**Kick-off: 3.5-inch hot-swap drive tray with 2.5-inch adapter**

Companies that keep older rack servers running need spare drive trays. Each must carry one 3.5-inch drive, or one 2.5-inch drive in an adapter supplied with it. We plan 200,000 a year.

**Fixed by the server**
- Bay 106.5 mm wide, drive centreline 0.4 mm right of the bay's centre. Side guides 25.4 mm high; rows 28.2 mm apart, no shelf between them.
- The right wall has a front lip 2.5 mm deep, with cut-outs behind it.
- The drive's connector end sits 194 mm behind the lip's front.
- Two status LEDs on the backplane face forward, 52.5 mm left of the drive's centreline, 13.9 and 17.2 mm above the guides' base. Both must be visible at the front. The tray has no power.

**Drives**
- SFF-8301: 101.6 x 147 x 26.1 mm.
- SFF-8201: 69.85 x 100.45 mm, 7 to 15 mm high.
- Both plug straight into the backplane.

**Use**
- Swapped from the front with the server running, one-handed, without tools. A screwdriver is acceptable on the bench.
- The connector resists with up to 100 N over its last 5 mm. The hand should need no more than 25 N either way, and one finger no more than 10 N to unlock.
- A push or pull of 50 N anywhere on the front, latched or not, must break nothing. Except where a finger unlocks it, it must not release a latched tray.
- Bays lie flat or stand on edge.
- 500 insertions.

**Limits**
- Front at most 10 mm ahead of the lip.
- Tray with adapter, no drive: 460 g.
- Drives give off up to 10 W. The server's fans draw air in through the front; it may warm by 15 °C.
- The tray must earth itself before the connector mates, and help close the bay against radio interference.
- Plastics to UL 94 V-0.

**Our shop**
We make server hardware in metal and plastic. A tool may have at most three side slides. Assembly is by hand with bench presses, and we have no welding.

## Design

Positions are in mm: x from the drive's centreline, y rearwards from the joint between frame and front cover, z up from the tray's underside. The lip's front is at y = -1.

## Room and loads

1. **The sides are thin and unequal.** A 101.6 drive, 0.4 off centre in a 106.5 bay, leaves 2.85 on the left and 2.05 on the right. The LEDs are on the left, so the light path takes the wider side.

2. **The height leaves 2.1.** Rows are 28.2 apart and the drive is 26.1 high. I put its base at z = 1.5, so its top is at 27.6.

3. **Four load cases count.**
   - Mating: 100 N at the connector.
   - A jammed tray with 50 N on the handle.
   - A 50 N tug on a latched tray.
   - 50 N at the end of the open lever.

## Drawing the connector home

4. **A cam lever across the front.** A plain push-in tray needs the full 100 N from the hand. A half-width lever with a 40 mm arm needs (100 x 9 + 62) / 40 = 24 N before friction, which leaves only 1 N for it. A lever over most of the front has a 77 mm arm against 9 mm at the claw tips, so it needs 12.5 N before friction. The 62 N mm is its opening spring.

5. **Claws draw, heels eject.** Two claws at the right enter the wall's cut-outs and draw the tray in by 7 mm. On opening, two heels push on the lip's front and eject it by 6 mm. Both exceed the connector's 5 mm.

6. **The pivot is held close on both sides.** With the tray jammed and the lever almost shut, the claws bear at their roots, 6.4 from the pivot. Then 50 N at the lever's end gives 50 x 77 / 6.4 = 600 N there and 650 N at the pin. Each frame lug stands between an ear and an inner tail of the lever, so the 2.7 mm steel pin bends over short spans: about 260 MPa, which is near the yield of soft steel. The pin therefore needs a stronger steel that can still be flared. The lever is zinc. Its weakest section is beside the last vent: 50 x 56 = 2,800 N mm on about 23 mm³, or 120 MPa, against a yield near 220.

7. **A torsion spring opens the lever.** It has six coils of 0.8 mm wire and gives about 40 N mm per radian. Wound 90 degrees when shut, it still has 30 degrees at full opening, or 21 N mm. The lever's weight in an upright bay takes an estimated 11.

## Locking with one finger

8. **A sliding catch with a square holding face.** It laps the lever's hook by 1.2 mm. A sloping face could creep open under vibration. A 50 N tug at the lever's free end puts about 53 N on the catch, which bends its nose at 35 MPa. V-0 PBT has a strength near 55, but the sharp corner at the nose's root can about double the stress, so it needs a radius. Acetal would slide more easily on zinc, but it doesn't reach V-0. The catch's wear is to be tested. The load passes on through the bezel's back to its screws.

9. **A button with a 30-degree wedge.** Its 3 mm stroke moves the catch 1.7 mm; the hook is free after 2.1 mm. The springs ask for 3.6 + 2.2 x tan 30° = 4.9 N at full stroke, before friction. A friction of 0.3 at the wedge, the catch and the button's fin brings that to about 8 N.

## Carrying the drive and the light

10. **One zinc casting for rails, cross member and pivot lugs.** Folded steel rails are lighter. But they need a separate pivot bracket, catch housing and light carrier, all riveted on, since we can't weld. The casting includes these with three slides. At their feet the rails are 2.45 thick on the left and 1.65 on the right.

11. **A steel floor.** It is 0.5 mm thick and weighs 42 g. A cast floor 1.5 thick with the same openings would weigh about 107 g and take the tray to 475 g. The steel one rests on 1 mm ledges and is held by six cast pegs, spread cold.

12. **Light pipes in the left rail.** Two clear polycarbonate pipes, 2 x 1.1 in section, run from the LEDs to round tips beside the button. They rise 3 mm behind the front, because the LEDs sit that much higher than the windows, which are centred in the front's height.

## Two drive sizes, one connector place

13. **The 2.5-inch drive lies in the right rear corner.** Both drives have the connector at the same distance from the base and from one side. A centred drive would need an extension connector. The adapter is 101.6 wide like a large drive, and uses three of its four screw positions.

## Air in, interference out

14. **Air passes through the lever.** 10 W at a 15 °C rise needs 0.55 l/s. Four vents total about 520 mm², so the air moves at 1.1 m/s. Behind them, the metal cross member has 36 holes of 4.5 x 4.2.

15. **Spring leaves earth the tray.** Eleven arched fingers press on the tray above, and three side contacts on the walls. All are 0.1 mm stainless strip. The side contacts reach the walls well before the connector mates.

## Making, at 200,000 a year

- **Frame and lever:** zinc die casting, with draft and cored hollows; pivot holes drilled afterwards. The frame gets a conductive passivation; the lever is painted with its pin holes masked.
- **Floor, adapter, strip, contacts, pipe clips:** progressive dies. Bends in the spring strip run across it. The adapter's die also stamps its text, because a plain PET label has no V-0 rating; the model leaves out the letters.
- **Bezel and button:** PC-ABS V0, moulded without slides.
- **Catch:** moulded PBT V0.
- **Light pipes:** PC V0 in a polished mould, gated away from both end faces.
- **Pin:** cold-headed, so far in soft steel, with a hollow tail for flaring.
- **Springs:** coiled from spring wire.
- **Bought:** brass eyelets 2 mm, tapping screws 2.2 x 9.5, countersunk screws 6-32 x 5 and M3 x 3.5.

## Assembly

1. Lay the floor on the pegs and spread them.
2. Lay the light pipes in the left rail; rivet contacts and clips with eyelets.
3. Hook the finger strip over the cross member.
4. Slide in the catch with its spring.
5. Put button and spring into the bezel, fit the bezel, and drive two screws from behind. They also clamp the strip.
6. Lay in the torsion spring, offer the lever open, insert the pin and flare its tail.
7. Check latch and earth in a gauge bay.
8. Fit the adapter; bag the loose screws.

## Check against the brief

| Target | Verdict |
|---|---|
| Bay width and guides | Met: rails 106.0 wide in 106.5, 25.0 high in 25.4 |
| Row pitch | Met: 0.6 over a 3.5-inch drive, 0.2 if the guides' play goes the wrong way; a 15 mm drive in the adapter ends at z = 16.5 |
| Connector place, both drives | Met: both end at y = 193, 194 behind the lip's front |
| Front 10 mm | Met: 8 mm |
| One hand, no tools | Met: the lever springs out about 20 mm to be gripped |
| Hand force 25 N | 12.5 N in and, with the heels 8.1 from the pivot, 100 x 8.1 / 77 = 10.5 N out, before friction; to be tested |
| Unlocking 10 N | 4.9 N before friction, about 8 N estimated; to be tested |
| 50 N, latched or jammed | The lever holds by the stress above; the pin needs a stronger steel and the catch a radius; then both, and the bezel, which backs the catch, are to be tested |
| 50 N on the open lever | Not shown: stress in the tails and the frame's stop to be worked out, then tested |
| Bays on edge | Met by calculation: 21 against 11 N mm |
| 460 g | Met: about 410 g |
| Air for 10 W | Front passes 0.55 l/s at 1.1 m/s; the pressure needed past a 3.5-inch drive is to be worked out, set against the fans' (to be asked of the buyer) and tested |
| Earth before mating | Met: the rear side contact passes the lip 118 mm before home, the connector mates in the last 5 |
| Interference, light, 500 insertions | Interference missed in upright bays if the top fingers lose touch; the rest to be tested |
| V-0 plastics | Bezel, button, light pipes and catch are all of V-0 grades; whether each rating covers the thinnest walls, about 1 mm, is to be checked on its UL card |
| Three slides, no welding | Met: the frame takes three; joints are screwed, riveted or spread |

**Weak spots I accept, except the first three, which stay open**
- A 50 N pull at the end of the open lever puts 600 N or more on its tail stops.
- The top fingers are pressed by only 0.4 mm. The guides' play can use all of it, most easily in upright bays. They also end 15 mm short of the right wall, where the pivot is. The loss of touch can't stay: the arches must stand 0.4 higher, which leaves 0.4 at worst, and the bezel's back needs pockets for their hooks, which have 1 mm in front of them and move 1.5 or more when the arches are pressed by the full 1.2. The strip's stress and drag have to be worked out for it.
- Past a 3.5-inch drive the air has only narrow gaps, and needs much more pressure than with the adapter.
- The left rail is only 0.65 mm thick where the rivet channels cross the light grooves.
- The M3 screws enter a small drive by only 1.9 mm, because 7 mm drives allow 2.

The model that follows still has the lower fingers and a bezel without pockets for their hooks. Both must be changed before the tray is released, as must the soft pin and the catch's sharp corner.

design.py (build123d, millimetres) builds the pieces and their assembly, and ends with product, the parts list, where each made piece names the folder of its shop programs. Its other words: bodies: what moves as one, the first standing still; joins: how the copies of a body hold; joints: a tree, each at 0 in the pose drawn; after: joints that move first; holds_by: the pair that keeps a setting, or hand, or load; flexible: thin and springy; stops: copies that meet at the end of a range; followers: pushed along until they touch; springs: their two ends; order: each copy with the way it comes from, and how far; show: about six seconds of the product at work; set: formed after fitting; beside: lies by the product; part_of: the larger machine; yearly: how many are made in a year; spec: the ratings, loads, sizes and flows of such a product; aside: pushed off its place meanwhile; tools: tool points with their payload. Part 1 of 2:

FILE: design.py
"""Hot-swap tray for a 3.5-inch drive, with an adapter for a 2.5-inch drive. y = 0 is the face between frame and bezel."""

from math import atan2, cos, degrees, pi, radians, sin, tan

from build123d import *


# Drives: SFF-8301 (3.5-inch, 6-32 UNC) and SFF-8201 (2.5-inch, M3); side holes from the connector end
LARGE_W, LARGE_HOLES, LARGE_HOLE_Z = 101.6, (28.5, 130.1), 6.35
SMALL_W, SMALL_L, SMALL_H, SMALL_HOLES, SMALL_HOLE_Z = 69.85, 100.45, 15, (14, 90.6), 3

# Rails, claws and fingers fit the server maker's own bay, 106.5 wide, in rows 28.2 apart with no shelf between them.
# Its guides take the rails' edges with 0.4 of play. Its wall's lip lies between heels and claws, from y = -1, and sets
# the tray's depth; the connector's wipe takes up the length

# Frame
LEFT, RIGHT, END, HEIGHT, INSIDE = -53.4, 52.6, 193, 25, 101.9
MID = HEIGHT / 2
BEAM, WALL = 18, 1.5  # the cross member's depth and wall
DRAFT, CORE_DRAFT, CORE_R, EDGE_R = 0.5, 1.5, 1, 0.4
PLAY, GAP = 0.2, 0.5  # a running fit, and room between things that don't touch
LEDGE_W, LEDGE_T, FLOOR_T = 1.5, 1, 0.5
BASE = LEDGE_T + FLOOR_T  # where a drive's base lies
TAPER_L, TAPER_H, TAPER_W, LEAD_IN = 20, 9, 0.5, 2
PIVOT_BAY = [(41.2, 0), (41.4, 6), (46.4, 12.8), (RIGHT, 12.8), (RIGHT, 0)]
GRILLE_X, GRILLE_HOLE, GRILLE_PITCH, GRILLE_COUNT = 3.5, (4.5, 4.2), (5.7, 5.4), (9, 4)
LARGE_HOLE, LARGE_SINK, SMALL_HOLE, SMALL_SINK = 3.8, 6.3, 3.3, 5.7  # all heads lie under the rails' faces
SEAT = 0.35  # the depth of the seats for contacts and clips
EYELET_D, EYELET_RIM, EYELET_T, EYELET_CHANNEL = 2, 3.2, 0.2, (4.4, 21.5)  # DIN 7340 A; the rims lie under the rails' faces
LEAF_HOLE, LEAF_EYELETS = 2.1, (-5, 5)  # in contacts, clips and rails
PEG, PEG_TIP = 2, 1.7  # the floor's, as cast; staking spreads each to fill its hole
PAD_X, PEG_HOLE, FLOOR_SINK, PAD, TIP_PAD = 47, 2.4, 3, (9, 7), (16, 4)
SIDE_STAKES = [(-PAD_X, 24), (PAD_X, 24), (-PAD_X, 97), (PAD_X, 97), (-PAD_X, 160)]
TIP_STAKE = (44.5, 187.6)  # ties the right rail's tip to the floor; its head is flush and bare
FLOOR_STAKES = [*SIDE_STAKES, TIP_STAKE]
KNUCKLE_X, KNUCKLE_H, KNUCKLE_NOSE = 40.5, 16.4, [(42.3, 0), (43.6, -1.3), (49, -1.3)]  # carries the pivot pin
CELL_X, CELL_H, CELL_MOUTH, CRADLE_H = (42.1, 50.8), 12, 4.5, 2.2  # its hollow, for the lever's tails and spring

# Floor
FLOOR_HALF, FLOOR_FRONT, FLOOR_REAR, FLOOR_R = 50, 18.5, 190, 1.5
FLOOR_TAB, FLOOR_NOTCH = (-42, -4, 195.5), (-48.5, 184.5)
SLOT_W, SLOT_X, SLOT_PITCH, SLOT_Y, SLOT_STEP, SLOT_WEB = 3.1, -38.1, 6.12, 188.2, 16.6, 2.8
LONG, SHORT, MIDDLE, ISLAND = [(0, 3), (3, 6)], [(0, 1), (1, 4), (4, 6)], [(0, 2), (2, 5)], [(0, 1), (3, 4), (4, 6)]
SLOT_COLUMNS = [SHORT, LONG, MIDDLE, LONG, SHORT, LONG, ISLAND, ISLAND, SHORT, LONG, MIDDLE, LONG, SHORT, LONG, MIDDLE]
SLOTS = [(SLOT_X + i * SLOT_PITCH, SLOT_Y - b * SLOT_STEP + SLOT_WEB / 2, SLOT_Y - a * SLOT_STEP - SLOT_WEB / 2)
         for i, column in enumerate(SLOT_COLUMNS) for a, b in column]
WINDOW_X, WINDOW_W, WINDOW_PITCH, WINDOW_ROWS, WINDOW_R = -40, 26.7, 30.6, [(30, 42.4), (46.8, 68)], 1
FLOOR_WINDOWS = [(WINDOW_X + i * WINDOW_PITCH, WINDOW_X + i * WINDOW_PITCH + WINDOW_W, *row) for i in range(3) for row in WINDOW_ROWS]
FLOOR_WINDOWS += [(-46.4, -43.2, 44.6, 68)]
FLOOR_HOLE, FLOOR_HOLE_AT = 5, (1.6, 161.2)
FLOOR_OUTLINE = [(-FLOOR_HALF, FLOOR_FRONT), (FLOOR_HALF, FLOOR_FRONT), (FLOOR_HALF, FLOOR_REAR), (FLOOR_TAB[1] + 0.5, FLOOR_REAR),
                 FLOOR_TAB[1:], FLOOR_TAB[::2], (FLOOR_TAB[0] - 0.5, FLOOR_REAR), (FLOOR_NOTCH[0], FLOOR_REAR), FLOOR_NOTCH,
                 (-FLOOR_HALF, FLOOR_NOTCH[1] - 2)]

# Finger strip and side contacts
LEAF_T, LEAF_R, ARCH_R = 0.1, 0.6, 3
FINGERS, FINGER_X, FINGER_PITCH, SLIT, FINE_SLIT = 11, -51.8, 8.2, 0.8, 0.3
FINGER_ROOT, FINGER_CREST, FINGER_TIP, FINGER_HOOK = 14, 7.7, 1.6, 1.3
FINGER_RISE = 4.1
FINGER_RADII = (LEAF_R, ARCH_R, LEAF_R, LEAF_R)
SLIT_Y, SHORT_FINGER_Y, FINGER_NOTCH, HEEL_NOTCH = (2.8, 6.8, 14.5), 1.8, 1.8, 1.1
STRIP_FLANGE_Z, STRIP_EAR = 22.8, 6.2
CONTACT_W, CONTACT_ROOT, CONTACT_CREST, CONTACT_SPAN, CONTACT_RISE = 16, 6, 10, 17, 2
CONTACT_RADII = (6, LEAF_R)  # crest and root; the wide crest rolls flat on the bay's wall
CONTACT_HOLES = [(CONTACT_ROOT / 2, v) for v in LEAF_EYELETS]
CONTACT_SEATS = [(LEFT, 22), (RIGHT, 22), (RIGHT, 127)]

# Light pipes and their clips
LIGHT_X, LIGHT_PITCH, LIGHT_D = -50, 3.3, 2.1
LIGHT_Z = (MID - LIGHT_PITCH / 2, MID + LIGHT_PITCH / 2)
PIPE_W, PIPE_T, PIPE_END = 2, 1.1, 192
PIPE_DEPTH = SEAT + PIPE_T  # of their grooves
PIPE_OUT_Y, PIPE_UP_Y, PIPE_RISE, PIPE_BEND = (1, 15), (32, 42), 3, 20
CLIP, CLIP_Y, CLIP_Z = (5, 15), (105, 185), MID + PIPE_RISE
EYELET_PAIRS = [(x, y + CONTACT_ROOT / 2, MID) for x, y in CONTACT_SEATS] + [(LEFT, y, CLIP_Z) for y in CLIP_Y]
EYELETS = [(x, y, z + v) for x, y, z in EYELET_PAIRS for v in LEAF_EYELETS]

# Bezel
FACE, FACE_H, BROW, BEZEL_T, BEZEL_LEAN = -9, 13, -4.5, 2.5, 0.5
SEAM_X, SEAM_GAP = -30.3, 0.4
FACE_T, BROW_STEP, BROW_R = 2, (-6.8, 20.3), 0.8
AIRWAY, TONGUE_WAY = (-23.3, 31, 17), (-29, 9.6)
BEZEL_SCREWS, SCREW_D, SCREW_L, SCREW_HOLE = [(-26.3, 20.6), (35.3, MID)], 2.2, 9.5, 2.4
BOSS, BOSS_CORE, PILOT, PILOT_L, LIP, FUNNEL = 5, 2.2, 1.8, 9, 11, 0.35
COVER_X, COVER_T = 39.6, 1.4  # two leaves over the frame's knuckle

# Lever
PIVOT, OPEN = (46.8, 2.2), 60  # the claws draw 7 mm at about 9:1 and the heels eject 6
LEVER_BACK, LEVER_WAIST, LEVER_END = -3, -6, 52
LEVER_FRONT = [(SEAM_X, FACE), (-26.2, FACE), (-23.2, LEVER_WAIST), (26.2, LEVER_WAIST), (29.3, FACE), (46.5, FACE), (LEVER_END, BROW)]
VENT, VENT_X, VENT_PITCH, VENTS, VENT_R = (10.4, 12.5), 1.5, 12.85, 4, 0.8
GROOVE, GROOVE_AT = (14.5, 0.8, 0.5), (37.8, 8.3)
EAR_T, EAR_Y, CLAW_TIP, CLAW_ROOT, THROAT_R, CLAW_R = 2.5, 6.8, (55.8, 1.8), (53.2, 1.6), 5, 6
EAR = [(52.8, EAR_Y), (44.4, EAR_Y), (43, 4.3), (42.8, LEVER_BACK), (50.7, LEVER_BACK)]
HEEL_X, HEEL_GAP, HEEL_TIP = 50.4, 14, (53, -3.7)
LEVER_RIB, LEVER_CORE = (-22.8, 28, 16.1, -0.5), (30.5, 46.5, -7.2, 11)
TONGUE_X, TONGUE_H, TONGUE_END, HOOK_X, HOOK_Y = (-26.6, -24.3), 8, 5, -28.3, 2.6
TAIL_X, TAIL_Z, TAIL_STOP_Y = 43.6, (6.7, 9.3), (8.8, 4)  # the lower tail; the upper one mirrors it
PIN_D, PIN_HOLE, PIN_HEAD, PIN_SINK, PIN_LAND = 2.7, 2.8, 3.4, 4, 0.2
PIN_BORE, PIN_BORE_Z, PIN_POINT = 1.8, 2, 0.25
TORSION_WIRE, TORSION_R, TORSION_PITCH, TORSION_TURNS, TORSION_PRELOAD = 0.8, 2.5, 0.9, 6, 90
FIXED_LEG, FIXED_LEG_ANGLE, LEVER_LEG_ANGLE = 9, 5, 60

# Button, catch and their springs
BUTTON_X, BUTTON, THIN_WALL = -40.5, 10.6, 1.2
STROKE, RAMP = 3, 30
THROW = STROKE * tan(radians(RAMP))  # how far the button moves the catch
DIMPLE, DIMPLE_DEPTH, SURROUND, SURROUND_ANGLE = 4.8, 0.4, 0.7, 40
FLANGE, WEDGE_X, WEDGE_TIP, WEDGE_T, FIN = (12.6, 9), -43, 1.2, 1.6, (1.2, 5.8)
CATCH_X, CATCH_T, CATCH_D, CATCH_NOSE, CATCH_BAR = (-44.6, -29.6), 3.4, 11.8, -27.1, 6
CATCH_CORE, CATCH_STOP_Y = (5.4, 3.4), 6
CHANNEL_X, CHANNEL_H, HOUSING_H, HOUSING_CORE = (-47.3, -29.5), 4.2, 8.2, 2
SPRING_X, SPRING_Y, SPRING_L, SPRING_FREE, SPRING_D, SPRING_WIRE = -47.1, 8, 8, 10, 3.5, 0.35  # the catch's
RETURN_L, RETURN_FREE, RETURN_D, RETURN_WIRE = -FACE - WALL, 9.3, 7.3, 0.55  # the button's

# Adapter
SHEET, SHEET_R = 1, 0.8
ADAPTER_FRONT, ADAPTER_REAR, CROSS_REAR, INNER_FRONT = 56.3, 190.5, 98.3, 99.3
INNER_X = LARGE_W / 2 - SMALL_W - 0.15
CORNER_X, CORNER_Y, CORNER_GAP, WALL_TOP = 47, 61, 0.3, 23
HATCH_Y, BULKHEAD_X, BULKHEAD_RELIEF, BULKHEAD_Z = (148.5, 177.7), (-46.7, -22.2), 145.2, 3
HATCH_X = -47.9  # the left fold runs on past the hatch
RELIEF, RELIEF_AT = 2.8, (-21, 99.6)
AIR_HOLE, AIR_HOLES = (3.6, 3), [(10.3, 9.6), (16.2, 9.6), (22.1, 9.6), (14.7, 15), (20.6, 15)]
DRIVE_NOTCH = (END - SMALL_L - 1, BASE + SMALL_H + 1)  # y and z of the right wall's notch for the small drive
ACCESS_W, M3_CLEAR, M3_SINK, COLLAR_H = 8, 3.2, 4.4, 1
COLLARS = [(-1, END - LARGE_HOLES[0]), (-1, END - LARGE_HOLES[1]), (1, END - LARGE_HOLES[1])]  # tapped 6-32 UNC

LARGE_SCREW, LARGE_PITCH, HEAD_LAND, POINT = (3.5, 5, 5.8), 25.4 / 32, 0.2, 0.3  # enters a 3.5-inch drive 2.4 to 3.3
SMALL_SCREW, SMALL_PITCH = (3, 3.5, 5.2), 0.5  # one short length for all 2.5-inch drives: it enters 1.9, and 7 mm drives allow 2
BEZEL_SCREW_HEAD, BEZEL_SCREW_POINT = (4.2, 1.8), 1.8
LARGE_LOOSE = [(74.6, 61, 0), (69.7, 52.5, 10), (85.3, 63, -52), (91, 53.5, 32)]
SMALL_LOOSE = [(62, 34, -6), (61, 23, -60), (64, 29.3, -70), (69.8, 30.6, -86), (73.5, 22.5, 88)]


def slope(angle):
    return tan(radians(angle))


def across(y):
    """The plane at y that faces the front: its x and y are the tray's x and z."""
    return Plane.XZ.offset(-y)


def span(x0, x1, y0, y1, mode=Mode.ADD):
    """A rectangle between two x and two y of the current sketch."""
    with Locations(((x0 + x1) / 2, (y0 + y1) / 2)):
        Rectangle(abs(x1 - x0), abs(y1 - y0), mode=mode)


def outline(points, mode=Mode.ADD):
    """A closed polygon of the current sketch, in either sense."""
    twice_area = sum(a[0] * b[1] - a[1] * b[0] for a, b in zip(points, points[1:] + points[:1]))
    Polygon(*(points if twice_area > 0 else points[::-1]), align=None, mode=mode)


def prism(x0, x1, z0, z1, y0, y1, draft=DRAFT, radius=0):
    """A block that narrows by the draft on its way from y0 to y1; a negative draft widens it."""
    if draft < 0:
        more = abs(y1 - y0) * slope(-draft)
        return prism(x0 - more, x1 + more, z0 - more, z1 + more, y1, y0, -draft, radius)
    with BuildPart() as block:
        with BuildSketch(Plane(((x0 + x1) / 2, y0, (z0 + z1) / 2), x_dir=(1, 0, 0), z_dir=(0, y1 - y0, 0))) as end:
            Rectangle(x1 - x0, z1 - z0)
            if radius:
                fillet(end.vertices(), radius)
        extrude(amount=abs(y1 - y0), taper=draft)
        if radius:
            fillet(block.edges().group_by(Axis.Y)[-1 if y1 > y0 else 0], EDGE_R)
    return block.part


def centred(height):
    return MID - height / 2, MID + height / 2


def strip(middle, thickness, *radii):
    """The section of a strip along a middle line, bent to one inside radius, or to one for each corner."""
    with BuildSketch() as section:
        with BuildLine() as line:
            FilletPolyline(*middle, radius=[radii[i % len(radii)] + thickness / 2 for i in range(len(middle) - 2)])
        path = line.wire()
        sides = [path.offset_2d(thickness / 2, side=side, closed=False) for side in (Side.LEFT, Side.RIGHT)]
        ends = [sorted((s @ 0, s @ 1), key=lambda p: (p - path @ 0).length) for s in sides]
        add(Face(Wire([*sides[0].edges(), *sides[1].edges(), *(Edge.make_line(a, b) for a, b in zip(*ends))])))
    return section.sketch


def rail_face(x, depth=0):
    """The plane of a rail's outside, or depth under it: its x and y are the tray's y and z."""
    return Plane.YZ.offset(x + inward(x) * depth)


def inward(x):
    return 1 if x < 0 else -1


def on_rail(x, y, z, depth):
    """A place depth under a rail's outside, with z outward and x to the rear."""
    return Location(Plane((x + inward(x) * depth, y, z), x_dir=(0, 1, 0), z_dir=(x, 0, 0)))


def pipe_side(width, start, end):
    """A light pipe or its groove from the side, about the height of its window."""
    rise = [(start, 0), (PIPE_UP_Y[0], 0), (PIPE_UP_Y[1], PIPE_RISE), (end, PIPE_RISE)]
    return strip(rise, width, PIPE_BEND)


def turned(profile):
    """A body of revolution about z, from its radii and heights."""
    with BuildPart() as body:
        with BuildSketch(Plane.XZ):
            outline(profile)
        revolve(axis=Axis.Z)
    return body.part


def swung(x, y, angle):
    """A point of the lever, turned about the pivot."""
    point = Vector(x - PIVOT[0], y - PIVOT[1]).rotate(Axis.Z, angle)
    return point.X + PIVOT[0], point.Y + PIVOT[1]


def nose(flat_from, flat_to):
    """The faceted side view of bezel and lever, which are highest at flat_from."""
    drop = abs(flat_to - flat_from) * slope(2 * DRAFT)
    upper = sorted([(FACE, MID + FACE_H / 2), (flat_from, HEIGHT), (flat_to, HEIGHT - drop)])
    with BuildPart() as body:
        with BuildSketch(Plane.YZ) as side:
            outline(upper + [(y, HEIGHT - z) for y, z in upper[::-1]])
            fillet([corner for corner in side.vertices() if corner.X < flat_from - GAP], BROW_R)
        extrude(amount=2 * RIGHT, both=True)
    return body.part


def beam_back(z):
    return BEAM - (z - LEDGE_T) * slope(DRAFT)


def drive_well():
    """The room between the rails, from the ledges up, with a shallow channel for the rims of each pair of eyelets."""
    mouth = INSIDE + 2 * (BEAM - beam_back(HEIGHT))
    with BuildPart() as well:
        with BuildSketch(Plane((0, beam_back(HEIGHT) + END / 2, HEIGHT), x_dir=(1, 0, 0), z_dir=(0, 0, -1))):
            Rectangle(mouth, END)
        extrude(amount=HEIGHT - LEDGE_T, taper=DRAFT)
        with BuildSketch(Plane.XY.offset(HEIGHT)), Locations(*((-inward(x) * (mouth / 2 - WALL), y) for x, y, _ in EYELET_PAIRS)):
            Rectangle(2 * (WALL + EYELET_T), EYELET_CHANNEL[0])
        extrude(amount=-EYELET_CHANNEL[1], taper=DRAFT)
    return well.part


def floor_peg(staked):
    """Spread flush into the floor's countersink, or tapered as cast, with the same volume."""
    spread = turned([(0, 0), (PEG_HOLE / 2, 0), (PEG_HOLE / 2, FLOOR_T - (FLOOR_SINK - PEG_HOLE) / 2), (FLOOR_SINK / 2, FLOOR_T), (0, FLOOR_T)])
    high = 12 * spread.volume / (pi * (PEG**2 + PEG * PEG_TIP + PEG_TIP**2))
    return spread if staked else turned([(0, 0), (PEG / 2, 0), (PEG_TIP / 2, high), (0, high)])


def catch_end(y):
    """The catch's right end and the drafted stop that it rests on."""
    return CATCH_X[1] - y * slope(CORE_DRAFT), y


def knuckle_corner():
    """Where the face that clears the open lever meets the knuckle's side."""
    x, y = swung(PIVOT[0], LEVER_BACK + PLAY, OPEN)
    return RIGHT - SEAT, y + (RIGHT - SEAT - x) * slope(OPEN)


def knuckle():
    """Two lugs for the pivot pin. The wall at their left stops the lever's tails; a rib between them cradles its spring."""
    front, back, (side, corner) = KNUCKLE_NOSE[-1][1], BEAM - WALL, knuckle_corner()
    cradle = 2 * TORSION_R + TORSION_WIRE + 2 * PLAY
    with BuildPart() as block:
        with BuildSketch():
            outline([(COVER_X, back), (COVER_X, 0), *KNUCKLE_NOSE, (side, corner), (side, back)])
        extrude(amount=HEIGHT)
        add(prism(KNUCKLE_X, RIGHT, *centred(KNUCKLE_H), front, back, -1.5 * DRAFT), mode=Mode.INTERSECT)
        add(prism(*CELL_X, *centred(CELL_H), front, back, CORE_DRAFT), mode=Mode.SUBTRACT)
        add(prism(PIVOT[0], RIGHT, *centred(CELL_H), front, CELL_MOUTH, CORE_DRAFT), mode=Mode.SUBTRACT)
        add(prism(CELL_X[0] - GAP, CELL_X[1] + GAP, *centred(CRADLE_H), PIVOT[1] - 2 * GAP, back, -CORE_DRAFT))
        with BuildSketch(Plane.XY.offset(MID)), Locations((PIVOT[0], PIVOT[1] - cradle / 2)):
            SlotOverall(2 * cradle, cradle, rotation=90)
        extrude(amount=CRADLE_H, both=True, mode=Mode.SUBTRACT)
    return block.part

def make_frame(drilled=True, staked=True):
    """Zinc die casting: two rails, the vented cross member and the lever's knuckle."""
    with BuildPart() as frame:
        with BuildSketch():
            outline([(LEFT, 0), (RIGHT, 0), (RIGHT, END - TAPER_L), (RIGHT - TAPER_W, END), (LEFT + TAPER_W, END), (LEFT, END - LEAD_IN)])
        extrude(amount=HEIGHT)
        add(drive_well(), mode=Mode.SUBTRACT)
        chamfer(frame.edges().filter_by(Axis.X).group_by(Axis.Z)[-1].sort_by(Axis.Y)[1], EDGE_R)
        # ledges and pads under the floor
        with BuildSketch():
            span(LEDGE_W - INSIDE / 2, INSIDE / 2 - LEDGE_W, BEAM + LEDGE_W, END)
            with Locations(*SIDE_STAKES, (-PAD_X, FLOOR_REAR - PAD[1] / 2)):
                RectangleRounded(*PAD, FLOOR_R, mode=Mode.SUBTRACT)
            with Locations((FLOOR_HALF, TIP_STAKE[1])):
                RectangleRounded(*TIP_PAD, FLOOR_R, mode=Mode.SUBTRACT)
        extrude(amount=LEDGE_T, mode=Mode.SUBTRACT)
        # tapered tips
        with BuildSketch(Plane.YZ):
            outline([(END - LEAD_IN, 0), (END, 0), (END, LEAD_IN)])
            outline([(END - LEAD_IN / 2, HEIGHT), (END, HEIGHT), (END, HEIGHT - LEAD_IN / 2)])
        extrude(amount=-LEFT, both=True, mode=Mode.SUBTRACT)
        with BuildSketch(Plane.YZ):
            outline([(END - TAPER_L, HEIGHT), (END, HEIGHT), (END, HEIGHT - TAPER_H)])
        extrude(amount=RIGHT, mode=Mode.SUBTRACT)
        # the hollow of the cross member, with the catch's housing and stop, and the slot for the button's fin
        back, stop = BEAM - WALL, catch_end(CATCH_STOP_Y)[0]
        add(prism(LEFT + SEAT + WALL, INSIDE / 2, WALL, HEIGHT - WALL, 0, back, CORE_DRAFT, CORE_R), mode=Mode.SUBTRACT)
        add(prism(LEFT + WALL, CHANNEL_X[1], *centred(HOUSING_H), 0, back, -CORE_DRAFT))
        add(prism(CHANNEL_X[0], CHANNEL_X[1] + WALL, *centred(CHANNEL_H), 0, CATCH_D + PLAY / 2, CORE_DRAFT), mode=Mode.SUBTRACT)
        add(prism(stop, stop + WALL, *centred(CHANNEL_H + WALL), CATCH_STOP_Y, back, -CORE_DRAFT))
        add(prism(BUTTON_X - FIN[0] / 2 - PLAY, BUTTON_X + FIN[0] / 2 + PLAY / 2, *centred(FIN[1] + 2 * PLAY), 0, WEDGE_TIP + STROKE + GAP, CORE_DRAFT),
            mode=Mode.SUBTRACT)
        cell = (CHANNEL_X[1] - CHANNEL_X[0]) / 3
        for x in (CHANNEL_X[0] + GAP + i * cell for i in range(3)):
            add(prism(x, x + cell - WALL, *centred(HOUSING_CORE), CATCH_D, back, CORE_DRAFT), mode=Mode.SUBTRACT)
        with BuildSketch():
            outline(PIVOT_BAY)
        extrude(amount=HEIGHT, mode=Mode.SUBTRACT)
        add(knuckle())
        if drilled:
            with Locations((*PIVOT, HEIGHT)):
                Hole(PIN_HOLE / 2)
        with BuildSketch(across(back)):
            with Locations((GRILLE_X, MID)), GridLocations(*GRILLE_PITCH, *GRILLE_COUNT):
                RectangleRounded(*GRILLE_HOLE, CORE_R)
            with Locations(*BEZEL_SCREWS):
                Circle((SCREW_HOLE + PLAY) / 2)
        extrude(amount=-WALL, taper=CORE_DRAFT, mode=Mode.SUBTRACT)
        # notches for the hooked fingers
        with BuildSketch(Plane.XY.offset(HEIGHT)):
            for i in range(0, FINGERS, 2):
                span(FINGER_X + i * FINGER_PITCH + PLAY, FINGER_X + (i + 1) * FINGER_PITCH - PLAY, 0, FINGER_NOTCH)
        extrude(amount=-WALL - CORE_R - PLAY, mode=Mode.SUBTRACT)
        # grooves for the light pipes
        groove = PIPE_W + 1.5 * PLAY
        with BuildSketch(rail_face(LEFT)), Locations(*((0, z) for z in LIGHT_Z)):
            add(pipe_side(groove, 0, END + GAP))
        extrude(amount=PIPE_DEPTH, taper=2 * CORE_DRAFT, mode=Mode.SUBTRACT)
        with BuildSketch(rail_face(LEFT)):
            span(-WALL, back, *centred(LIGHT_PITCH + groove + 3 * PLAY))
        extrude(amount=LIGHT_X + groove / 2 - LEFT, taper=2 * CORE_DRAFT, mode=Mode.SUBTRACT)
        # seats of the side contacts and pipe clips, holes for their eyelets, and countersunk holes for the drives
        for x, y in CONTACT_SEATS:
            with BuildSketch(rail_face(x)):
                span(y - CONTACT_SPAN - CONTACT_RISE, y + CONTACT_ROOT + GAP, *centred(CONTACT_W + 2 * GAP))
            extrude(amount=inward(x) * SEAT, mode=Mode.SUBTRACT)
        with BuildSketch(rail_face(LEFT)), Locations(*((y, CLIP_Z) for y in CLIP_Y)):
            Rectangle(CLIP[0] + 2 * GAP, CLIP[1] + 2 * GAP)
        extrude(amount=SEAT, mode=Mode.SUBTRACT)
        with Locations(*(on_rail(*place, 0) for place in EYELETS)):
            Hole(LEAF_HOLE / 2, 2 * WALL)
        with Locations(*(on_rail(x, END - y, BASE + LARGE_HOLE_Z, 0) for x in (LEFT, RIGHT) for y in LARGE_HOLES)):
            CounterSinkHole(LARGE_HOLE / 2, LARGE_SINK / 2, 2 * WALL, 90)
        with Locations(*(on_rail(RIGHT, END - y, BASE + SMALL_HOLE_Z, 0) for y in SMALL_HOLES)):
            CounterSinkHole(SMALL_HOLE / 2, SMALL_SINK / 2, 2 * WALL, 90)
        # pegs for the floor
        with Locations(*((x, y, LEDGE_T) for x, y in FLOOR_STAKES)):
            add(floor_peg(staked))
    return frame.part


def make_floor():
    with BuildPart() as floor:
        with BuildSketch() as plate:
            outline(FLOOR_OUTLINE)
            fillet(plate.vertices(), FLOOR_R)
            for x, y0, y1 in SLOTS:
                with Locations((x, (y0 + y1) / 2)):
                    SlotOverall(y1 - y0, SLOT_W, rotation=90, mode=Mode.SUBTRACT)
            for x0, x1, y0, y1 in FLOOR_WINDOWS:
                with Locations(((x0 + x1) / 2, (y0 + y1) / 2)):
                    RectangleRounded(x1 - x0, y1 - y0, WINDOW_R, mode=Mode.SUBTRACT)
            with Locations(FLOOR_HOLE_AT):
                Circle(FLOOR_HOLE / 2, mode=Mode.SUBTRACT)
        extrude(amount=FLOOR_T)
        with Locations(*((x, y, FLOOR_T) for x, y in FLOOR_STAKES)):
            CounterSinkHole(PEG_HOLE / 2, FLOOR_SINK / 2, FLOOR_T, 90)
    return floor.part


def finger_line():
    """The middle of the finger strip in y and z, from the hooks to the lower end of its ears."""
    top, low = HEIGHT + LEAF_T / 2, MID - STRIP_EAR / 2
    return [(FINGER_TIP - GAP, top - FINGER_HOOK), (FINGER_TIP, top), (FINGER_CREST, top + FINGER_RISE), (FINGER_ROOT, top),
            (beam_back(top) + LEAF_T / 2, top), (beam_back(low) + LEAF_T / 2, low)]


def make_finger_strip():
    """Eleven arched fingers; every other one has a hook that slides in a notch of the cross member. The bezel's screws hold its two ears."""
    right = FINGER_X + FINGERS * FINGER_PITCH
    with BuildPart() as fingers:
        with BuildSketch(Plane.YZ.offset(FINGER_X)):
            add(strip(finger_line(), LEAF_T, *FINGER_RADII))
        extrude(amount=right - FINGER_X)
        with BuildSketch(Plane.XY.offset(HEIGHT)):
            for i in range(FINGERS + 1):
                x = FINGER_X + i * FINGER_PITCH
                span(x - SLIT / 2, x + SLIT / 2, 0, SLIT_Y[0])
                if 0 < i < FINGERS:
                    span(x - FINE_SLIT / 2, x + FINE_SLIT / 2, *SLIT_Y[:2])
                    span(x - SLIT / 2, x + SLIT / 2, *SLIT_Y[1:])
                if i % 2:
                    span(x, x + FINGER_PITCH, 0, SHORT_FINGER_Y)
        extrude(amount=2 * FINGER_RISE, both=True, mode=Mode.SUBTRACT)
        with BuildSketch(Plane.XY.offset(HEIGHT)), Locations(((FINGER_X + right) / 2, BEAM)):
            with GridLocations(FINGER_PITCH, 0, FINGERS - 1, 1):
                Rectangle(SLIT, 2 * HEEL_NOTCH)
        extrude(amount=HEEL_NOTCH - PLAY, both=True, mode=Mode.SUBTRACT)
        with BuildSketch(across(BEAM)):
            span(FINGER_X, right, 0, STRIP_FLANGE_Z)
            span(FINGER_X, -INSIDE / 2, 0, HEIGHT + GAP)  # the flange clears the left rail
            for x, z in BEZEL_SCREWS:
                span(x - STRIP_EAR / 2, x + STRIP_EAR / 2, z - STRIP_EAR / 2, STRIP_FLANGE_Z, Mode.SUBTRACT)
            with Locations(*BEZEL_SCREWS):
                Circle(SCREW_HOLE / 2)
        extrude(amount=WALL, both=True, mode=Mode.SUBTRACT)
    return fingers.part


def contact_line():
    return [(-CONTACT_SPAN, LEAF_T / 2), (-CONTACT_CREST, CONTACT_RISE), (0, LEAF_T / 2), (CONTACT_ROOT, LEAF_T / 2)]


def make_side_contact():
    """An arched leaf of two fingers; its root lies on z = 0."""
    with BuildPart() as contact:
        with BuildSketch(Plane.XZ):
            add(strip(contact_line(), LEAF_T, *CONTACT_RADII))
        extrude(amount=CONTACT_W / 2, both=True)
        with BuildSketch():
            span(-2 * CONTACT_SPAN, GAP, -SLIT / 2, SLIT / 2)
            with Locations(*CONTACT_HOLES):
                Circle(LEAF_HOLE / 2)
        extrude(amount=2 * CONTACT_RISE, both=True, mode=Mode.SUBTRACT)
    return contact.part


def make_light_pipe():
    """Its round tip lies on the y axis; it steps outward into the left rail, then up over the drive's screws."""
    inner, shoulder = LEFT + PIPE_DEPTH - LIGHT_X, FACE + FACE_T + PLAY
    outer = inner - PIPE_T
    with BuildPart() as pipe:
        with BuildSketch(Plane.YZ):
            add(pipe_side(PIPE_W, shoulder, PIPE_END))
        extrude(amount=-outer, both=True)
        with BuildSketch() as plan:
            outline([(-PIPE_W / 2, shoulder), (-PIPE_W / 2, PIPE_OUT_Y[0]), (outer, PIPE_OUT_Y[1]), (outer, PIPE_END), (inner, PIPE_END),
                     (inner, PIPE_OUT_Y[1] - 1), (PIPE_W / 2, PIPE_OUT_Y[0]), (PIPE_W / 2, shoulder)])
            fillet(plan.vertices().filter_by_position(Axis.Y, *PIPE_OUT_Y), PIPE_BEND)
        extrude(amount=HEIGHT, both=True, mode=Mode.INTERSECT)
        with BuildSketch(across(shoulder)):
            Circle((LIGHT_D - PLAY) / 2)
        extrude(amount=shoulder - FACE)
        chamfer(pipe.edges().sort_by(Axis.Y)[0], PLAY)
    return pipe.part


def make_pipe_clip():
    """Lies on both light pipes; it is riveted to the solid rail above and below them."""
    with BuildPart() as clip:
        with BuildSketch():
            RectangleRounded(*CLIP, LEAF_R)
            with Locations(*((0, v) for v in LEAF_EYELETS)):
                Circle(LEAF_HOLE / 2, mode=Mode.SUBTRACT)
        extrude(amount=LEAF_T)
    return clip.part


def make_eyelet(x):
    """As set through a leaf and the rail at x; the leaf's outside is at z = 0."""
    grip = abs(x) - SEAT + LEAF_T - (INSIDE / 2 + BEAM - beam_back(MID) + EYELET_T)
    with BuildPart() as eyelet:
        with BuildSketch(Plane.XZ):
            span(EYELET_D / 2 - EYELET_T, EYELET_RIM / 2, -grip - EYELET_T, EYELET_T)
            span(EYELET_D / 2, EYELET_RIM / 2, -grip, 0, Mode.SUBTRACT)
        revolve(axis=Axis.Z)
    return eyelet.part


def pin_notch():
    """Lets the pivot pin through the bezel's leaves."""
    half = PIN_D / 2 + PLAY
    return prism(PIVOT[0] - half, PIVOT[0] + half, 0, HEIGHT, PIVOT[1] + half, -BEZEL_T, -CORE_DRAFT)


def make_bezel():
    """Holds the button and the pipes' tips at the left, and covers the frame's knuckle at the right."""
    back, rear, seam = BEAM - WALL, PIVOT_BAY[2][1] - PLAY, SEAM_X - SEAM_GAP
    side, corner = knuckle_corner()
    guide, recess = (BUTTON + PLAY) / 2, FLANGE[0] / 2 + PLAY
    with BuildPart() as bezel:
        with BuildSketch():
            outline([(LEFT, 0), (LEFT + BEZEL_LEAN, FACE), (seam, FACE), (seam - FACE - BEZEL_T, -BEZEL_T), (PIVOT_BAY[0][0], -BEZEL_T), PIVOT_BAY[0]])
        extrude(amount=HEIGHT)
        add(nose(0, BROW), mode=Mode.INTERSECT)
        # leaves between the lever's ears and the knuckle; their noses lie inside the circle that the lever's back sweeps
        clear = [swung(PIVOT[0], LEVER_BACK + PLAY, angle) for angle in (OPEN / 2, OPEN)]
        for z in (EAR_T + PLAY, HEIGHT - EAR_T - PLAY - COVER_T):
            with BuildSketch(Plane.XY.offset(z)):
                outline([(COVER_X, -BEZEL_T), (PIVOT[0], -BEZEL_T), *clear, (side, corner), (COVER_X, corner)])
            extrude(amount=COVER_T)
            add(prism(COVER_X, side, z, z + COVER_T, corner, rear))
        add(pin_notch(), mode=Mode.SUBTRACT)
        # lips and screw bosses, which enter the cross member
        for z in (WALL + 1.5 * PLAY, HEIGHT - 2 * WALL - 1.5 * PLAY):
            add(prism(AIRWAY[0] + GAP, COVER_X + 2 * GAP, z, z + WALL, 0, LIP))
        with BuildSketch(across(0)), Locations(*BEZEL_SCREWS):
            Circle(BOSS / 2)
        extrude(amount=-back, taper=1.5 * DRAFT)
        with BuildSketch(across(back - PILOT_L)), Locations(*BEZEL_SCREWS):
            Circle(BOSS_CORE / 2)
        extrude(amount=back - PILOT_L - FACE, taper=-1.5 * DRAFT, mode=Mode.SUBTRACT)
        with BuildSketch(across(back)), Locations(*BEZEL_SCREWS):
            Circle(PILOT / 2)
        extrude(amount=PILOT_L, taper=1.2 * DRAFT, mode=Mode.SUBTRACT)
        # ways for the air and the lever's tongue
        add(prism(*AIRWAY[:2], *centred(AIRWAY[2]), -BEZEL_T, 0), mode=Mode.SUBTRACT)
        add(prism(TONGUE_WAY[0], AIRWAY[0] + GAP, *centred(TONGUE_WAY[1]), 0, FACE, -DRAFT), mode=Mode.SUBTRACT)
        # the button's guide, with its bevelled surround and the steps above and below it
        add(prism(BUTTON_X - guide, BUTTON_X + guide, *centred(2 * guide), FACE, 0, -DRAFT), mode=Mode.SUBTRACT)
        add(prism(BUTTON_X - guide, BUTTON_X + guide, *centred(2 * guide), FACE + SURROUND, FACE, -SURROUND_ANGLE), mode=Mode.SUBTRACT)
        add(prism(BUTTON_X - recess, BUTTON_X + recess, *centred(FLANGE[1] + 2 * PLAY), 0, -STROKE - THIN_WALL), mode=Mode.SUBTRACT)
        for z0, z1 in ((BROW_STEP[1], HEIGHT), (0, HEIGHT - BROW_STEP[1])):
            add(prism(BUTTON_X - BUTTON / 2, BUTTON_X + BUTTON / 2, z0, z1, FACE, BROW_STEP[0]), mode=Mode.SUBTRACT)
        # cored from behind
        for x, z0, z1 in ((TONGUE_WAY[0] + WALL, WALL, MID - guide - WALL), (SEAM_X, MID + guide + WALL, HEIGHT - WALL)):
            add(prism(LEFT + FACE_T, x, z0, z1, 0, BROW + PLAY), mode=Mode.SUBTRACT)
        add(prism(BUTTON_X + recess + WALL, TONGUE_WAY[0] - WALL, *centred(BUTTON), 0, LEVER_WAIST), mode=Mode.SUBTRACT)
        add(prism(LIGHT_X - WALL, LIGHT_X + WALL, *centred(BUTTON), 0, FACE + FACE_T), mode=Mode.SUBTRACT)
        # windows, with funnels behind them for the pipes' tips
        with Locations(*(Plane((LIGHT_X, FACE + FACE_T, z), z_dir=(0, 1, 0)) for z in LIGHT_Z)):
            CounterSinkHole(LIGHT_D / 2, LIGHT_D / 2 + FUNNEL, FACE_T, 60)
    return bezel.part

def make_lever(drilled=True):
    """Zinc die casting. Its two claws draw the tray into the bay; the catch holds the hook on its tongue."""
    with BuildPart() as lever:
        with BuildSketch():
            outline([*LEVER_FRONT, HEEL_TIP, (HEEL_TIP[0], LEVER_BACK), (SEAM_X + LEVER_BACK - FACE, LEVER_BACK)])
        extrude(amount=HEIGHT)
        # ears and claws
        with BuildSketch():
            with BuildLine():
                Polyline(*EAR)
                RadiusArc(EAR[-1], CLAW_ROOT, THROAT_R)
                Line(CLAW_ROOT, CLAW_TIP)
                RadiusArc(CLAW_TIP, EAR[0], -CLAW_R)
            make_face()
        extrude(amount=HEIGHT)
        with BuildSketch(Plane.YZ):
            inner = (EAR_Y - LEVER_BACK) * slope(2 * DRAFT)
            outline([(LEVER_BACK, EAR_T), (EAR_Y, EAR_T - inner), (EAR_Y, HEIGHT - EAR_T + inner), (LEVER_BACK, HEIGHT - EAR_T)])
        extrude(amount=2 * RIGHT, mode=Mode.SUBTRACT)
        add(nose(BROW, EAR_Y), mode=Mode.INTERSECT)
        # tongue and hook
        with BuildPart():
            with BuildSketch():
                outline([(TONGUE_X[0], LEVER_WAIST), (TONGUE_X[1], LEVER_WAIST), (TONGUE_X[1] - PLAY, TONGUE_END), (TONGUE_X[0] - PLAY, TONGUE_END),
                         (HOOK_X, TONGUE_END - TONGUE_X[0] + PLAY + HOOK_X), (HOOK_X, HOOK_Y), (TONGUE_X[0], HOOK_Y)])
            extrude(amount=HEIGHT)
            add(prism(SEAM_X, 0, *centred(TONGUE_H), LEVER_WAIST, TONGUE_END, 2 * DRAFT), mode=Mode.INTERSECT)
        # rim behind the vents, vents, core, the gap between the heels, and the groove
        add(prism(*LEVER_RIB[:2], *centred(LEVER_RIB[2]), LEVER_BACK, LEVER_RIB[3], CORE_DRAFT))
        with BuildSketch(across(BROW)) as vents:
            with Locations((VENT_X, MID)), GridLocations(VENT_PITCH, 0, VENTS, 1):
                RectangleRounded(*VENT, VENT_R)
        extrude(vents.sketch, amount=BROW - LEVER_WAIST, mode=Mode.SUBTRACT)
        extrude(vents.sketch, amount=BROW, taper=-2 * CORE_DRAFT, mode=Mode.SUBTRACT)
        add(prism(*LEVER_CORE[:2], *centred(LEVER_CORE[3]), LEVER_BACK, LEVER_CORE[2], 2 * CORE_DRAFT, CORE_R), mode=Mode.SUBTRACT)
        add(prism(HEEL_X, HEEL_TIP[0], *centred(HEEL_GAP), LEVER_BACK, FACE, -CORE_DRAFT), mode=Mode.SUBTRACT)
        with BuildSketch(across(FACE)), Locations(GROOVE_AT):
            SlotOverall(*GROOVE[:2])
        extrude(amount=-GROOVE[2], mode=Mode.SUBTRACT)
        # two tails round the pin, whose slanted faces meet the knuckle when the lever is open
        stop = [swung(CELL_X[0] + (y - KNUCKLE_NOSE[-1][1]) * slope(CORE_DRAFT), y, -OPEN) for y in TAIL_STOP_Y]
        root, tip = LEVER_CORE[2] - PLAY, stop[0][1]
        for low, high in (TAIL_Z, [HEIGHT - z for z in TAIL_Z[::-1]]):
            with BuildPart():
                with BuildSketch():
                    outline([(TAIL_X, root), (PIVOT[0], root), (HEEL_X, LEVER_BACK), (HEEL_X - PLAY, tip - 2 * GAP), *stop,
                             (TAIL_X + PLAY, PIVOT[1] + 2 * GAP)])
                extrude(amount=HEIGHT)
                add(prism(0, RIGHT, low, high, root, tip + GAP, 2 * DRAFT), mode=Mode.INTERSECT)
        if drilled:
            with Locations(Plane((*PIVOT, HEIGHT)), Plane((*PIVOT, 0), z_dir=(0, 0, -1))):
                CounterSinkHole(PIN_HOLE / 2, PIN_SINK / 2, MID, 90)
    return lever.part


def pin_profile(flared=True):
    """Radius and height round the pivot pin: a countersunk head above, and a hollow tail that is pointed until it is flared."""
    r, bore, head, seat = PIN_D / 2, PIN_BORE / 2, PIN_HEAD / 2, (PIN_SINK - PIN_HEAD) / 2
    low, neck = seat - PIN_LAND, seat + head - r
    cone, hollow = [(head, low), (head, seat), (r, neck)], [(0, PIN_BORE_Z), (bore, PIN_BORE_Z)]
    top = [(x, HEIGHT - z) for x, z in cone[::-1]] + [(0, HEIGHT - low)]
    flare = [(bore, neck), (bore + neck - low, low), *cone]
    if flared:
        return hollow + flare + top
    tail = neck - (turned(flare).volume / pi + PIN_POINT**2 * (r - PIN_POINT / 3)) / (r**2 - bore**2)
    return hollow + [(bore, tail), (r - PIN_POINT, tail), (r, tail + PIN_POINT)] + top


def make_pivot_pin(flared=True):
    return turned(pin_profile(flared))


def torsion_path():
    """The lever spring about the pivot: fixed leg, coils, and the leg that lies on the floor of the lever's core."""
    height = TORSION_PITCH * (TORSION_TURNS + (LEVER_LEG_ANGLE - FIXED_LEG_ANGLE) / 360)
    coils = Edge.make_helix(TORSION_PITCH, height, TORSION_R, center=(0, 0, -height / 2), lefthand=True).rotate(Axis.Z, -FIXED_LEG_ANGLE)
    first, last = (Vector((coils % t).X, (coils % t).Y).normalized() for t in (0, 1))
    reach = (LEVER_CORE[2] - TORSION_WIRE / 2 * last.X - PIVOT[1] - (coils @ 1).Y) / last.Y
    return Edge.make_line(coils @ 0 - first * FIXED_LEG, coils @ 0), coils, Edge.make_line(coils @ 1, coils @ 1 + last * reach)


def make_lever_spring():
    path = Wire(torsion_path())
    with BuildPart() as spring:
        with BuildSketch(Plane(path @ 0, z_dir=path % 0)):
            Circle(TORSION_WIRE / 2)
        sweep(path=path, is_frenet=True)
    return spring.part


def make_button():
    """Its wedge pushes the catch aside and its fin bears the side force in the frame's slot; its spring stands round both.
    Its flange stops on the bezel in front and on the frame behind."""
    half, inner, shoulder = BUTTON / 2, BUTTON / 2 - THIN_WALL, -STROKE - THIN_WALL
    left = WEDGE_X - BUTTON_X
    with BuildPart() as button:
        add(prism(-half, half, *centred(BUTTON), -STROKE, FACE))
        chamfer(button.edges().group_by(Axis.Y)[0], PLAY)
        add(prism(-FLANGE[0] / 2, FLANGE[0] / 2, *centred(FLANGE[1]), -STROKE, shoulder))
        add(prism(-inner, inner, *centred(2 * inner), -STROKE, FACE + WALL), mode=Mode.SUBTRACT)
        with BuildPart():
            with BuildSketch():
                outline([(left - PLAY, FACE + THIN_WALL), (0, FACE + THIN_WALL), (0, WEDGE_TIP), (left + THROW, WEDGE_TIP), (left, WEDGE_TIP - STROKE)])
            extrude(amount=HEIGHT)
            add(prism(-half, half, *centred(WEDGE_T), FACE, WEDGE_TIP), mode=Mode.INTERSECT)
        add(prism(-FIN[0] / 2, FIN[0] / 2, *centred(FIN[1]), FACE + THIN_WALL, WEDGE_TIP))
        radius = (DIMPLE**2 / 4 + DIMPLE_DEPTH**2) / (2 * DIMPLE_DEPTH)
        with Locations((0, FACE + DIMPLE_DEPTH - radius, MID)):
            Sphere(radius, mode=Mode.SUBTRACT)
    return button.part


def make_catch():
    """Slides across behind the button: one ramp for the button's wedge, one for the lever's hook."""
    front, notch, seat = PLAY / 2, WEDGE_TIP + STROKE + PLAY, SPRING_X + SPRING_L
    ramp = [(WEDGE_X + THROW + (y - WEDGE_TIP) * slope(RAMP), y) for y in (front, notch)]
    flank, prong = BUTTON_X + FIN[0] / 2 + THROW + 2 * PLAY, 2 * SPRING_Y - CATCH_BAR
    nose_y, hold = HOOK_Y - GAP, HOOK_Y - PLAY  # the holding face has room to snap in behind the hook
    with BuildPart() as catch:
        with BuildSketch():
            outline([(CATCH_X[0], front), *ramp, (flank, notch), (flank, front),
                     (CATCH_NOSE - nose_y + front, front), (CATCH_NOSE, nose_y), (CATCH_NOSE, hold), catch_end(hold),
                     catch_end(CATCH_D), (CATCH_X[0], CATCH_D), (CATCH_X[0], prong), (seat, prong), (seat, CATCH_BAR), (CATCH_X[0], CATCH_BAR)])
            with Locations(((seat + CATCH_X[1]) / 2, SPRING_Y)):
                RectangleRounded(*CATCH_CORE, CORE_R, mode=Mode.SUBTRACT)
        extrude(amount=CATCH_T / 2, both=True)
        with BuildSketch(Plane.YZ.offset(seat)), Locations((SPRING_Y, 0)):
            Circle(SPRING_D / 2 - SPRING_WIRE - PLAY)
        extrude(amount=-THROW)
    return catch.part


def coil(d, wire, length):
    with BuildPart() as spring:
        with BuildSketch():
            Circle(d / 2)
            Circle(d / 2 - wire, mode=Mode.SUBTRACT)
        extrude(amount=length)
    return spring.part


def make_catch_spring():
    return coil(SPRING_D, SPRING_WIRE, SPRING_L)


def make_button_spring():
    return coil(RETURN_D, RETURN_WIRE, RETURN_L)


def make_adapter():
    """An L-shaped top with four walls and a bulkhead folded down; a 2.5-inch drive lies in its right rear corner."""
    half, top, bend = LARGE_W / 2, HEIGHT - SHEET / 2, SHEET + SHEET_R
    wall, inner, front, bulkhead = half - SHEET / 2, INNER_X - SHEET / 2, ADAPTER_FRONT + SHEET / 2, HATCH_Y[0] - SHEET / 2
    with BuildPart() as adapter:
        with BuildSketch(across(ADAPTER_REAR)):
            add(strip([(-wall, BASE), (-wall, top), (wall, top), (wall, BASE)], SHEET, SHEET_R))
        extrude(amount=ADAPTER_REAR - ADAPTER_FRONT - SHEET - CORNER_GAP)
        with BuildSketch():
            span(INNER_X - bend, half, CROSS_REAR, ADAPTER_REAR)
        extrude(amount=HEIGHT, mode=Mode.SUBTRACT)
        with BuildSketch(Plane.XY.offset(WALL_TOP)):
            span(-half, half, ADAPTER_FRONT, front + bend)
        extrude(amount=HEIGHT - WALL_TOP, mode=Mode.SUBTRACT)
        with BuildSketch(across(ADAPTER_REAR)):
            add(strip([(inner - bend, top), (inner, top), (inner, BASE)], SHEET, SHEET_R))
        extrude(amount=ADAPTER_REAR - INNER_FRONT)
        with BuildSketch(Plane.YZ):
            add(strip([(front + bend, top), (front, top), (front, BASE)], SHEET, SHEET_R))
        extrude(amount=half, both=True)
        # corner reliefs, and the hatch whose metal becomes the bulkhead
        with BuildSketch(Plane.XY.offset(WALL_TOP)):
            for side in (-1, 1):
                span(side * CORNER_X, side * half, ADAPTER_FRONT, CORNER_Y)
            span(HATCH_X, INNER_X, BULKHEAD_RELIEF, HATCH_Y[1])
            with Locations(RELIEF_AT):
                Circle(RELIEF / 2)
            span(RELIEF_AT[0], INNER_X, CROSS_REAR, RELIEF_AT[1] + RELIEF / 2)
        extrude(amount=HEIGHT - WALL_TOP, mode=Mode.SUBTRACT)
        with BuildSketch(Plane.YZ.offset(BULKHEAD_X[0])):
            add(strip([(BULKHEAD_RELIEF, top), (bulkhead, top), (bulkhead, BULKHEAD_Z)], SHEET, SHEET_R))
        extrude(amount=BULKHEAD_X[1] - BULKHEAD_X[0])
        with BuildSketch(across(ADAPTER_FRONT)), Locations(*AIR_HOLES):
            RectangleRounded(*AIR_HOLE, SHEET / 2)
        extrude(amount=-SHEET, mode=Mode.SUBTRACT)
        # room for the small drive's front corner, its screw holes, and notches for the screwdriver
        with BuildSketch(Plane.YZ.offset(half)):
            span(DRIVE_NOTCH[0], CROSS_REAR, BASE, DRIVE_NOTCH[1])
        extrude(amount=-SHEET, mode=Mode.SUBTRACT)
        with Locations(*(Plane((INNER_X - SHEET, END - y, BASE + SMALL_HOLE_Z), z_dir=(-1, 0, 0)) for y in SMALL_HOLES)):
            CounterSinkHole(M3_CLEAR / 2, M3_SINK / 2, SHEET, 90)
        with BuildSketch(Plane.YZ.offset(-half)), Locations(*((END - y, BASE) for y in SMALL_HOLES)):
            SlotCenterToCenter(2 * SMALL_HOLE_Z, ACCESS_W, rotation=90)
        extrude(amount=SHEET, mode=Mode.SUBTRACT)
        # tapped collars, drawn inward where a 3.5-inch drive has its side holes
        with Locations(*(Plane((side * half, y, BASE + LARGE_HOLE_Z), z_dir=(side, 0, 0)) for side, y in COLLARS)):
            Cylinder((LARGE_SCREW[0] + SHEET) / 2, SHEET + COLLAR_H, align=(Align.CENTER, Align.CENTER, Align.MAX))
            Hole(LARGE_SCREW[0] / 2, SHEET + COLLAR_H)
    return adapter.part


def cross_recess(top, size):
    with BuildPart() as recess:
        with BuildSketch(Plane.XY.offset(top)):
            Rectangle(size, size / 4)
            Rectangle(size / 4, size)
        extrude(amount=-size / 2)
        with Locations((0, 0, top - size / 4)):
            Cone(size / 8, size / 2, size / 2, mode=Mode.INTERSECT)
    return recess.part


def make_drive_screw(d, length, head):
    """Countersunk, with a cross recess; the top of its head is at z = 0."""
    with BuildPart() as screw:
        with BuildSketch(Plane.XZ):
            outline([(0, 0), (head / 2, 0), (head / 2, -HEAD_LAND), (d / 2, -HEAD_LAND - (head - d) / 2),
                     (d / 2, POINT - length), (d / 2 - POINT, -length), (0, -length)])
        revolve(axis=Axis.Z)
        add(cross_recess(0, d), mode=Mode.SUBTRACT)
    return screw.part


def make_bezel_screw():
    """Pan-head tapping screw 2.2 x 9.5."""
    head, high = BEZEL_SCREW_HEAD
    with BuildPart() as screw:
        with BuildSketch(Plane.XZ):
            outline([(0, high), (head / 3, high), (head / 2, high / 2), (head / 2, 0), (SCREW_D / 2, 0),
                     (SCREW_D / 2, BEZEL_SCREW_POINT - SCREW_L), (PLAY, -SCREW_L), (0, -SCREW_L)])
        revolve(axis=Axis.Z)
        add(cross_recess(high, SCREW_D), mode=Mode.SUBTRACT)
    return screw.part


def lying(size, x, y, heading):
    d, length, head = size
    tilt = atan2((head - d) / 2, length - POINT - HEAD_LAND)
    return Pos(x, y, head / 2 * cos(tilt) + HEAD_LAND * sin(tilt)) * Rot(Z=heading) * Rot(Y=degrees(tilt) - 90)


SUNK = (LARGE_SINK - LARGE_SCREW[2]) / 2 - HEAD_LAND
LEG_TIPS = [tuple(Vector(*PIVOT, MID) + tip) for tip in (torsion_path()[0] @ 0, torsion_path()[2] @ 1)]

if __name__ == "__main__":
    contact, pipe, clip, bezel_screw = make_side_contact(), make_light_pipe(), make_pipe_clip(), make_bezel_screw()
    long_eyelet, short_eyelet = make_eyelet(LEFT), make_eyelet(RIGHT)
    large_screw, small_screw = make_drive_screw(*LARGE_SCREW), make_drive_screw(*SMALL_SCREW)
    assembly = Compound(children=[
        Location((0, 0, 0)) * make_frame(),  # Frame-1
        Location((0, 0, LEDGE_T)) * make_floor(),  # Floor-1
        Location((0, 0, 0)) * make_finger_strip(),  # Finger strip-1
        *[on_rail(x, y, MID, SEAT) * contact for x, y in CONTACT_SEATS],  # Side contact
        *[Location((LIGHT_X, 0, z)) * pipe for z in LIGHT_Z],  # Light pipe
        *[on_rail(LEFT, y, CLIP_Z, SEAT) * clip for y in CLIP_Y],  # Pipe clip
        *[on_rail(x, y, z, SEAT - LEAF_T) * long_eyelet for x, y, z in EYELETS if x == LEFT],  # Long eyelet
        *[on_rail(x, y, z, SEAT - LEAF_T) * short_eyelet for x, y, z in EYELETS if x == RIGHT],  # Short eyelet
        Location((0, 0, 0)) * make_bezel(),  # Bezel-1
        *[Location((x, beam_back(z) + LEAF_T, z), (-90, 0, 0)) * bezel_screw for x, z in BEZEL_SCREWS],  # Bezel screw
        Location((BUTTON_X, 0, 0)) * make_button(),  # Button-1
        Location((BUTTON_X, 0, MID), (90, 0, 0)) * make_button_spring(),  # Button spring-1
        Location((0, 0, MID)) * make_catch(),  # Catch-1
        Location((SPRING_X, SPRING_Y, MID), (0, 90, 0)) * make_catch_spring(),  # Catch spring-1
        Location((0, 0, 0)) * make_lever(),  # Lever-1
        Location((*PIVOT, 0)) * make_pivot_pin(),  # Pivot pin-1
        Location((*PIVOT, MID)) * make_lever_spring(),  # Lever spring-1
        Location((0, 0, 0)) * make_adapter(),  # Adapter-1
        *[on_rail(LEFT if side < 0 else RIGHT, y, BASE + LARGE_HOLE_Z, SUNK) * large_screw for side, y in COLLARS],  # Large screw
        *[lying(LARGE_SCREW, *place) * large_screw for place in LARGE_LOOSE],  # Large screw
        *[lying(SMALL_SCREW, *place) * small_screw for place in SMALL_LOOSE],  # Small screw
    ])


def screw_thread(size, pitch):
    d, length, head = size
    return [{"male": True, "d": d, "pitch": pitch, "from": [0, 0, -HEAD_LAND - (head - d) / 2], "to": [0, 0, -length]}]


LOOSE = [f"Large screw-{len(COLLARS) + n + 1}" for n in range(len(LARGE_LOOSE))] + [f"Small screw-{n + 1}" for n in range(len(SMALL_LOOSE))]
LEFT_LEAVES, RIGHT_LEAVES = ["Side contact-1", "Pipe clip-1", "Pipe clip-2"], ["Side contact-2", "Side contact-3"]
LONG_EYELETS = {f"Long eyelet-{n + 1}": LEFT_LEAVES[n // 2] for n in range(2 * len(LEFT_LEAVES))}
SHORT_EYELETS = {f"Short eyelet-{n + 1}": RIGHT_LEAVES[n // 2] for n in range(2 * len(RIGHT_LEAVES))}

product = {
    "name": "3.5-inch hot-swap drive tray with 2.5-inch adapter",
    "yearly": 200000,
